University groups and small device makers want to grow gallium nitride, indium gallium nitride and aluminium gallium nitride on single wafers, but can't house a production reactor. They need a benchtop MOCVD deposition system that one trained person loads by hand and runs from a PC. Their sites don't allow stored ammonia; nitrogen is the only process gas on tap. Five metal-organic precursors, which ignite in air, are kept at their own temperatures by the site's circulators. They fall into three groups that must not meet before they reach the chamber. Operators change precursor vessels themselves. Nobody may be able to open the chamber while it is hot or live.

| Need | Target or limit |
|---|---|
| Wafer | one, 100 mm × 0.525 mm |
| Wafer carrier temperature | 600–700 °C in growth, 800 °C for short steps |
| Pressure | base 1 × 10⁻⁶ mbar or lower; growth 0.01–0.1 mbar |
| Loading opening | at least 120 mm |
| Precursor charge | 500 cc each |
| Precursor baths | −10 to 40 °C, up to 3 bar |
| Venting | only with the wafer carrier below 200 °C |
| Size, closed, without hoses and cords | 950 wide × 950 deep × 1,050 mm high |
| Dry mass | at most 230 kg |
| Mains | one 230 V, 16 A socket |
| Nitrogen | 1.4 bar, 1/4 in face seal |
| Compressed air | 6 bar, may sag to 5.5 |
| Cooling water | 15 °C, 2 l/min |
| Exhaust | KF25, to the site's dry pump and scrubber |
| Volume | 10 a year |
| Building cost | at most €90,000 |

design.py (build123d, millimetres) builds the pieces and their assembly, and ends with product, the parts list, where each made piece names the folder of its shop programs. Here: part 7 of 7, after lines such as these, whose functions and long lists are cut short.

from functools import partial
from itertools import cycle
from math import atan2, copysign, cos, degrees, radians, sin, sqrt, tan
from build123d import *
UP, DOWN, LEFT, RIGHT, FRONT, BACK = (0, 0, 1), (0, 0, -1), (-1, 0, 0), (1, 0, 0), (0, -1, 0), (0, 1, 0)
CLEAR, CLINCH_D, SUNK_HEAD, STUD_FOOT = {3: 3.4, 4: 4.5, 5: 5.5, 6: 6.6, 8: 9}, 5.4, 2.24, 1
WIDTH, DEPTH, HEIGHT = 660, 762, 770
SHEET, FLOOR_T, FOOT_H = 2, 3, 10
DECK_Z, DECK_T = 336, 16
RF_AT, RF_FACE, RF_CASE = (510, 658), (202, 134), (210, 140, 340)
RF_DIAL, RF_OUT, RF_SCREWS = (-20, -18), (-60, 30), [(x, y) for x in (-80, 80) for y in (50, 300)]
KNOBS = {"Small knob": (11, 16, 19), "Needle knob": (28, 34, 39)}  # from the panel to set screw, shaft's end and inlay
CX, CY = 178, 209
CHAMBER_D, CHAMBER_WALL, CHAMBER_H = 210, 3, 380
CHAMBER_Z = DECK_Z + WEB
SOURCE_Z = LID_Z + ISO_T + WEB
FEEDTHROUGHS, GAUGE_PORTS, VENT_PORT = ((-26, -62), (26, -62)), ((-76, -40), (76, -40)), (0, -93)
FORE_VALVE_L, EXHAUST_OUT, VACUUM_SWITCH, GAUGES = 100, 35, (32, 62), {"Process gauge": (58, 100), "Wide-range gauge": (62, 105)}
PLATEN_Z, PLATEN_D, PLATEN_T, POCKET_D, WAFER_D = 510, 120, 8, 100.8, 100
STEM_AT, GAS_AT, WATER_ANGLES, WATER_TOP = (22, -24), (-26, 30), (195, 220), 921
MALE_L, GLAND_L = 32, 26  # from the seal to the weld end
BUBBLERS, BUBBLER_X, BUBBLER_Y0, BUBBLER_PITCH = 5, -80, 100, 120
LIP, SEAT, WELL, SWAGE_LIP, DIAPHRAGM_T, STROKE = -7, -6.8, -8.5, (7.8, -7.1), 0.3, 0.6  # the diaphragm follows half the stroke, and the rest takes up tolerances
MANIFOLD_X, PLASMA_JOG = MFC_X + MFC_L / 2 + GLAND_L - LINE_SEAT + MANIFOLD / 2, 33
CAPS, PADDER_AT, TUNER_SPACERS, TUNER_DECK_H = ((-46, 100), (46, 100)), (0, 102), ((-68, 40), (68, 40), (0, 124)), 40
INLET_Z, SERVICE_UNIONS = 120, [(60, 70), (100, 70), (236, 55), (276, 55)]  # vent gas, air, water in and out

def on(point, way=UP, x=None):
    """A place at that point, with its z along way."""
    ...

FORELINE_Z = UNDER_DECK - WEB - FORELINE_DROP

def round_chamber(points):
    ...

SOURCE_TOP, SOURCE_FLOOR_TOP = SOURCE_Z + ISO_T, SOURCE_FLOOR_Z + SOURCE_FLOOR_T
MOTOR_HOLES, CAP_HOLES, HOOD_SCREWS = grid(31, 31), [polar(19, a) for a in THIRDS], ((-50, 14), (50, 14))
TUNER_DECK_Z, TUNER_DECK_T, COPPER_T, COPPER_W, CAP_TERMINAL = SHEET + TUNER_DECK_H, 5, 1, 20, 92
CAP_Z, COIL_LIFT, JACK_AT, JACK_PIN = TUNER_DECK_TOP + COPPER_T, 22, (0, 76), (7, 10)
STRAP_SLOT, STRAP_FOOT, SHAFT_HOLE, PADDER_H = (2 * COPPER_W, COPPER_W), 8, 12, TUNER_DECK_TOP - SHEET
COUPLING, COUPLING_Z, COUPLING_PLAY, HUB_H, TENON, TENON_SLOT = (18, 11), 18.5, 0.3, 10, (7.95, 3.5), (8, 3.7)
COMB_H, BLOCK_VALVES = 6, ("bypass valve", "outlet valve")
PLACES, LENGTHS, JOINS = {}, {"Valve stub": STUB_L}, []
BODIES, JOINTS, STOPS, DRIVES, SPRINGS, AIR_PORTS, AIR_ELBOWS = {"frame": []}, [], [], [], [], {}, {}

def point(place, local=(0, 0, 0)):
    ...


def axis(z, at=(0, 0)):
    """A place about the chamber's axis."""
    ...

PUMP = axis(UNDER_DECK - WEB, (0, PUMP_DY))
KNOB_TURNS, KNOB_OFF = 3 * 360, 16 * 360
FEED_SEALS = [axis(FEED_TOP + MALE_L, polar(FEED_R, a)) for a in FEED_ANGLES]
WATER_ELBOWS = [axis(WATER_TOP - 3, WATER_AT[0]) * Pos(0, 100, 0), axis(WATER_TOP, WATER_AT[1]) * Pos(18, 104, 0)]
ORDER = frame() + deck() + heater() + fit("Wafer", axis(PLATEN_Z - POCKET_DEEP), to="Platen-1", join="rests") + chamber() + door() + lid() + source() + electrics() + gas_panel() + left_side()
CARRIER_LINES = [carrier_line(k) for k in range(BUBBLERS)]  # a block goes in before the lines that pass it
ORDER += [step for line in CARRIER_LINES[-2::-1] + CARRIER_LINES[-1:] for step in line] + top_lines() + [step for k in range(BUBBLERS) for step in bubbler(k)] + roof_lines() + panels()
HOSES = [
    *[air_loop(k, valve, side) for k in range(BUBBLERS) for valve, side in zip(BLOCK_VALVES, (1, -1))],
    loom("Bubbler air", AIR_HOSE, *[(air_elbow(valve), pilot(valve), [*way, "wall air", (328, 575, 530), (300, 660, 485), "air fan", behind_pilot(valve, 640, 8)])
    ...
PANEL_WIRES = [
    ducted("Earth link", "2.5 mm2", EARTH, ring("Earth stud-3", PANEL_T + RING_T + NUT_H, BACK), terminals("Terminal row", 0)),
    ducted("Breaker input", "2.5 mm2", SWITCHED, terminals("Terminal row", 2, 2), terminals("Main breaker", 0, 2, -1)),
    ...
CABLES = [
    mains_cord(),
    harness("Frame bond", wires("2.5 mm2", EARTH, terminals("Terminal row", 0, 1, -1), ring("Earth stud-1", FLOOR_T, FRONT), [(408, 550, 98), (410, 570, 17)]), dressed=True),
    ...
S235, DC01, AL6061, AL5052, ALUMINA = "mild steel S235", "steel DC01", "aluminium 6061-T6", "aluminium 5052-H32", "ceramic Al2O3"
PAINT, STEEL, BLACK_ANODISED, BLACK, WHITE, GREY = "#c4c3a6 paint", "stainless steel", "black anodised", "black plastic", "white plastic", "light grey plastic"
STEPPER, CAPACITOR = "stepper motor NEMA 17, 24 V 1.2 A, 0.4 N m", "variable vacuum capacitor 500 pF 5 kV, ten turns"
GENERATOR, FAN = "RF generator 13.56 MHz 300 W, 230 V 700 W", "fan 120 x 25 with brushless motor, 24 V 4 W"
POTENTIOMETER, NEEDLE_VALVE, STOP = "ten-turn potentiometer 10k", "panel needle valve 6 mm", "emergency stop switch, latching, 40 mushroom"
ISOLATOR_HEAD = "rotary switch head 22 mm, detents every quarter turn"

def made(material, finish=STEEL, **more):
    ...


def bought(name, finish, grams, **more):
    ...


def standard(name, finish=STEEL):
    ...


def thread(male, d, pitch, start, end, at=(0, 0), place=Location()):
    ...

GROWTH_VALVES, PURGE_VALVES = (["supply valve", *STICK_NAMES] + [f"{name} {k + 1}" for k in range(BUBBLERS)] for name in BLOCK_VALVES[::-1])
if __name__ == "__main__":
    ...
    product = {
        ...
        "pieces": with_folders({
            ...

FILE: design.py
            "Motor hub": bought("Oldham coupling hub 18, bore 5", "aluminium", 7, threads=[thread(False, 3, 0.5, 2.5, 9, place=on((0, 0, -HUB_H / 2), RIGHT))]),
            "Capacitor hub": bought("Oldham coupling hub 18, bore 6", "aluminium", 7, threads=[thread(False, 3, 0.5, 3, 9, place=on((0, 0, -HUB_H / 2), RIGHT))]),
            "Tuner coil": made("copper", "copper"),
            "Coil post": made("brass C360", "brass"),
            "Output post": made("brass C360", "brass"),
            "Terminal bush": made("PTFE", WHITE),
            "Input strap": made("copper", "copper"),
            "Earth strap": made("copper", "copper"),
            "Return strap": made("copper", "copper"),
            "Series strap": made("copper", "copper"),
            "Tuner spacer": bought("hexagon spacer M4 x 40", "brass", 16, threads=[thread(False, 4, 0.7, 0, 9), thread(False, 4, 0.7, TUNER_DECK_H, TUNER_DECK_H - 9)]),
            "Stepper": bought(STEPPER, "black paint", 280, threads=[thread(False, 3, 0.5, 0, -5, at) for at in MOTOR_HOLES]),
            "Stepper shaft": bought(STEPPER, "steel", 7),
            "Capacitor": bought(CAPACITOR, WHITE, 480, threads=[thread(False, 4, 0.7, 0, 8, at) for at in CAP_HOLES] + [thread(False, 4, 0.7, CAP_TERMINAL, CAP_TERMINAL - 9)]),
            "Capacitor shaft": bought(CAPACITOR, "steel", 13),
            "Padding capacitor": bought("ceramic RF power capacitor 500 pF 7.5 kV, M4 terminals", "#b02a24 plastic", 65, threads=[thread(False, 4, 0.7, 0, 8), thread(False, 4, 0.7, PADDER_H, PADDER_H - 8)]),
            "RF jack": bought("N bulkhead jack with M4 post, 50 ohm", "nickel", 30, threads=[thread(True, 15.88, 1.058, 22, 0), thread(False, 4, 0.7, -JACK_PIN[1], -2)]),
            "RF jack nut": bought("nut 5/8-24", "nickel", 3, threads=[thread(False, 15.88, 1.058, 0, 3)]),
            # Controls and electrics
            "RF generator": bought(GENERATOR, "#434d7c paint", 7500, threads=[thread(False, 4, 0.7, 0, 7, place=on((x, -RF_CASE[1] / 2, -SHEET - y), BACK)) for x, y in RF_SCREWS]
                                   + [thread(True, 15.88, 1.058, -RF_CASE[2] - SHEET - 18, -RF_CASE[2] - SHEET - 4, RF_OUT)]),
            "Generator display": bought(GENERATOR, "#66765f plastic", 30),
            "Generator dial": bought(GENERATOR, "#aeb0bd plastic", 25),
            "Readout": bought("temperature controller 1/32 DIN with alarm relay and RS-485, alarm setting lockable against RS-485, 24 V 3 W", "#26292b plastic", 110),
            "Readout clip": bought("panel clip for a 1/32 DIN case", BLACK, 6),
            "Potentiometer": bought(POTENTIOMETER, "steel", 22, threads=[thread(True, 10, 0.75, 6, -SHEET)]),
            "Potentiometer shaft": bought(POTENTIOMETER, "steel", 6),
            "Needle valve": bought(NEEDLE_VALVE, STEEL, 110, threads=[thread(True, 10, 0.75, 14, -SHEET)]),
            "Needle valve shaft": bought(NEEDLE_VALVE, STEEL, 10),
            "Small knob": bought("fluted skirted knob 27 for a 6 shaft", BLACK, 8, threads=[thread(False, 3, 0.5, 3, 11, place=on((0, 0, KNOBS["Small knob"][0]), RIGHT))]),
            "Needle knob": bought("long fluted knob 21 for a 6 shaft", BLACK, 10, threads=[thread(False, 3, 0.5, 3, 10, place=on((0, 0, KNOBS["Needle knob"][0]), RIGHT))]),
            "Knob cap": bought("spun aluminium knob inlay 16", "aluminium", 1),
            "Stop guard": bought("guard collar 76 for an emergency stop", "#eab00e plastic", 32),
            "Stop switch": bought(STOP, BLACK, 30, threads=[thread(True, 22, 1, -24, 0)]),
            "Stop button": bought(STOP, "#d62f3a plastic", 15),
            "Stop contacts": bought("contact block, two breaking contacts, 24 V 2 A", "dark grey plastic", 30, threads=[thread(False, 22, 1, -14, -24)]),
            "Reset button": bought("flush push button 22 mm, one making contact, 24 V 2 A", "#2456a8 plastic", 20, threads=[thread(True, 22, 1, -24, 0)]),
            "Isolator plate": bought(ISOLATOR_HEAD, "#eab00e plastic", 35, threads=[thread(True, 22, 1, -24, 0)]),
            "Isolator handle": bought(ISOLATOR_HEAD, "#c8281e plastic", 25),
            "Cover switch": bought("inductive interlock sensor, 24 V 0.2 A", "#eab00e plastic", 25),
            "N plug": bought("N plug for 5 mm coax, 50 ohm", "nickel", 30, threads=[thread(False, 15.88, 1.058, -8, 0)]),
            "End stop": bought("rail end clamp, spring clip", GREY, 10),
            "Isolator": bought("main switch, two poles, 230 V 25 A", "dark grey plastic", 140, threads=[thread(False, 22, 1, -14, -24)]),
            "USB socket": bought("USB-B panel socket, M22, type A behind", BLACK, 18, threads=[thread(True, 22, 1, -26, 0)]),
            "Mains gland": {"bought": "GLAND M16"},
            "Fan": bought(FAN, BLACK, 110),
            "Fan rotor": bought(FAN, BLACK, 60),
            "Fan guard": bought("finger guard 120", BLACK, 16, material="PA6"),
            "Plate grommet": bought("rubber grommet 20", "black rubber", 2, material="rubber EPDM"),
            "Duct": bought("slotted wiring duct 30 x 80 x 220", GREY, 55, material="PVC"),
            "Trunk duct": bought("slotted wiring duct 30 x 80 x 374", GREY, 90, material="PVC"),
            "Duct cover": bought("cover for a wiring duct 30 x 220", GREY, 17, material="PVC"),
            "Trunk cover": bought("cover for a wiring duct 30 x 374", GREY, 29, material="PVC"),
            "Electrics plate": made(AL5052, "aluminium"),
            "IO board": made("FR4", "green plastic"),
            "DIN rail": bought("top-hat rail 35 x 7.5 x 230", "zinc steel", 77),
            "Main breaker": bought("circuit breaker, two poles, 230 V C16", GREY, 230),
            "Branch breakers": bought("three circuit breakers, 230 V C4, C6 and C10", GREY, 350),
            "Comb busbar": bought("insulated comb busbar, three pins, with feed terminal, 230 V 63 A", GREY, 20),
            "Contactor": bought("contactor 230 V 25 A with mirror contact, coil 24 V 4 W", GREY, 480),
            "Solid-state relay": bought("phase-angle solid-state relay with enable input, current limit and heat sink, 230 V 20 A", BLACK, 400),
            "Terminal row": bought("11 rail terminals 4 mm2, neutral and earth bridged", GREY, 110),
            "Power supply": bought("rail power supply 230 V to 24 V 480 W", "aluminium", 1500),
            "Branch fuses": bought("electronic fuse, four channels, 24 V 10, 4, 4 and 2 A", GREY, 120),
            "Safety relay": bought("safety relay, three inputs, monitored reset, contactor feedback and three outputs, 24 V 2 W", "#eab00e plastic", 200),
            "Stepper drivers": bought("two-axis stepper driver 24 V 1.5 A", GREY, 200),
            "Signal terminals": bought("26 rail terminals 2.5 mm2, like nets bridged", GREY, 205),
            "Transformer": bought("heater transformer 230 V to 48 V 1600 VA", "dark grey paint", 14500),
            "Flow switch": bought("water flow switch 1 l/min, 24 V", "brass", 300),
            "Board standoff": {"bought": "STANDOFF M3x10"},
            "Earth stud": {"bought": "STUD M5x16"},

            "Weld stud": bought("weld stud ISO 13918 PT M5x10", "steel", 1.5, material=S235, threads=[thread(True, 5, 0.8, 10, STUD_FOOT)]),
            # Screws and nuts
            "Panel screw": standard("ISO7380 M4x8"),
            "Fan screw": standard("ISO7380 M4x35"),
            "Valve screw": standard("ISO7380 M4x40"),
            "Lock nut M4": standard("ISO10511 M4"),
            "Clinch nut": standard("CLINCH M4"),
            "Screw M3x6": standard("ISO4762 M3x6"),
            "Screw M4x10": standard("ISO4017 M4x10"),
            "Screw M4x12": standard("ISO4762 M4x12"),
            "Screw M4x16": standard("ISO4762 M4x16"),
            "Screw M4x20": standard("ISO4762 M4x20"),
            "Screw M5x8": standard("ISO4762 M5x8"),
            "Earth screw": standard("ISO4017 M5x10"),
            "Hinge leaf screw": standard("ISO4762 M5x12", "blackened steel"),
            "Hinge block screw": standard("ISO4762 M5x25", "blackened steel"),
            "Latch screw": standard("ISO4762 M5x16", "blackened steel"),
            "Screw M6x25": standard("ISO4762 M6x25"),
            "Screw M6x10": standard("ISO4762 M6x10"),
            "Screw M8x35": standard("ISO4762 M8x35"),
            "Screw M8x45": standard("ISO4762 M8x45"),
            "Screw M8x50": standard("ISO4762 M8x50"),
            "Shower screw": standard("ISO10642 M3x8"),
            "Controller screw": standard("ISO10642 M4x8"),
            "Set screw M3x4": standard("ISO4026 M3x4"),
            "Set screw M3x6": standard("ISO4026 M3x6"),  # with a locking patch
            "Set screw M4x10": standard("ISO4026 M4x10"),
            "Washer M8": standard("ISO7089 M8"),
            "Nut M5": standard("ISO4032 M5"),
            "Nut M10": standard("ISO4035 M10x0.75"),
            "Nut M12": standard("ISO4035 M12x1"),
            "Nut M16": bought("gland lock nut M16 x 1.5", GREY, 2, threads=[thread(False, 16, 1.5, 0, 5)]),
            "Nut M22": bought("panel nut M22 x 1", BLACK, 3, threads=[thread(False, 22, 1, 0, 6)]),
        }),
        "bodies": BODIES,
        "joins": JOINS,
        "joints": JOINTS,
        "stops": STOPS,
        "drives": DRIVES,
        "springs": SPRINGS,
        "tools": [{"on": "Platen-1", "at": [CX, CY, PLATEN_Z], "payload_kg": 0.02}],
        "fills": [{"in": f"Jacket tube-{k + 1}", "of": "water", "litres": 0.45} for k in range(BUBBLERS)] + [{"in": "Chamber tube-1", "of": "vacuum", "litres": 10}],
        "harnesses": HOSES + PANEL_WIRES + CABLES,
        "order": ORDER,
        "show": [
            {"move": {"door knob": KNOB_TURNS}, "seconds": 0.4},
            {"move": {"latch": 90}, "seconds": 0.3},
            {"move": {"door": 100}, "seconds": 1.1},
            {"move": {"door": 0}, "seconds": 0.9},
            {"move": {"latch": 0}, "seconds": 0.3},
            {"move": {"door knob": 0}, "seconds": 0.4},
            {"move": {"turbo": 1080, "fan": 720, "generator dial": 120, "load capacitor": 900, "tune capacitor": -720}, "seconds": 1},
            {"move": {"turbo": 2160, "fan": 1440, **dict.fromkeys(GROWTH_VALVES, STROKE)}, "seconds": 0.6},
            {"move": {"turbo": 2880, "fan": 1800, **dict.fromkeys(GROWTH_VALVES, 0), **dict.fromkeys(PURGE_VALVES, STROKE)}, "seconds": 0.3},
            {"move": {"turbo": 3240, "fan": 2160, **dict.fromkeys(PURGE_VALVES, 0)}, "seconds": 0.2},
            {"move": {"vent valve": STROKE, "vent needle": 180}, "seconds": 0.5},
        ],
        "spec": {
            "grams": 204000,
            "volts": 230, "watts": 3000, "wafer": 100, "mbar": 6.7e-7, "bake_c": 120, "bar": 3, "range_c": [20, 900], "rpm": 60000,  # the turbo pump's flange limits the bake
            "vacuum": ["Chamber tube-1", "Deck-1", "Lid-1", "Door-1", "Source can-1", "Source floor-1"],
            "wetted": ["Bubbler can-1", "Bubbler lid-1", "Dip tube-1", "Valve block-1", "Valve seat-9", "Diaphragm-9", "Gas ring-1"],
            "hot": {"Heater element-1": 1400, "Platen-1": 900},
            "flows": [{"of": "water", "bar": 3, "bore": 3, **{end: point(place, (0, 0, -10)) for end, place in zip(("in", "out"), WATER_ELBOWS)}},
                      {"of": "nitrogen", "bar": 2, "bore": 1, "in": [MANIFOLD_X, DEPTH, INLET_Z], "out": point(axis(SOURCE_FLOOR_TOP, GAS_AT)),
                       "open": {"supply valve": STROKE, "plasma valve": STROKE}, "shut": {"supply valve": 0, "plasma valve": STROKE}},
                      *[{"of": "nitrogen", "bar": 2, "bore": 1, "in": [MANIFOLD_X, DEPTH, INLET_Z], "out": point(FEED_SEALS[0], (0, 0, -MALE_L)),
                         "open": dict.fromkeys(("supply valve", "carrier valve 1", f"{name} 1"), STROKE), "shut": {"supply valve": STROKE, "carrier valve 1": 0}} for name in BLOCK_VALVES]],
            "loads": [{"on": "Door-1", "newtons": 2200, "way": BACK}, {"on": "Source floor-1", "newtons": 1600, "way": DOWN},  # the atmosphere's
                      {"in": "Bubbler can-1", "bar": 3}],
            "meets": ["N2 plasma", "trimethylgallium", "trimethylindium", "trimethylaluminium"],
            "mates": [
                ["Chamber flange-1", "ISO-K200 flange", [CX, CY, CHAMBER_Z], DOWN],
                ["Chamber flange-2", "ISO-K200 flange", [CX, CY, CHAMBER_Z + CHAMBER_H], UP],
                ["Source flange-1", "ISO-K160 flange", [CX, CY, SOURCE_Z], DOWN],
                ["KF25 flange-1", "KF25 flange"],
                ["KF25 flange-2", "KF25 flange"],
                ["KF25 flange-3", "KF25 flange", [CX, DEPTH + EXHAUST_OUT, FORELINE_Z], BACK],
                ["Gas bulkhead-1", "face seal 1/4 male"],
                ["Platen-1", "wafer pocket 100"],
                ["Wafer-1", "wafer 100"],
                ["Turbo pump-1", "ISO-K100 flange", point(PUMP), UP],
                ["Flow controller-1", "MFC foot"],
                ["Fill nut-1", "face seal 1/2 female"],
                *[["Deck-1", "baseplate hole 26", [x, y, DECK_Z], UP] for x, y in round_chamber(FEEDTHROUGHS)],
            ],
        },
    }
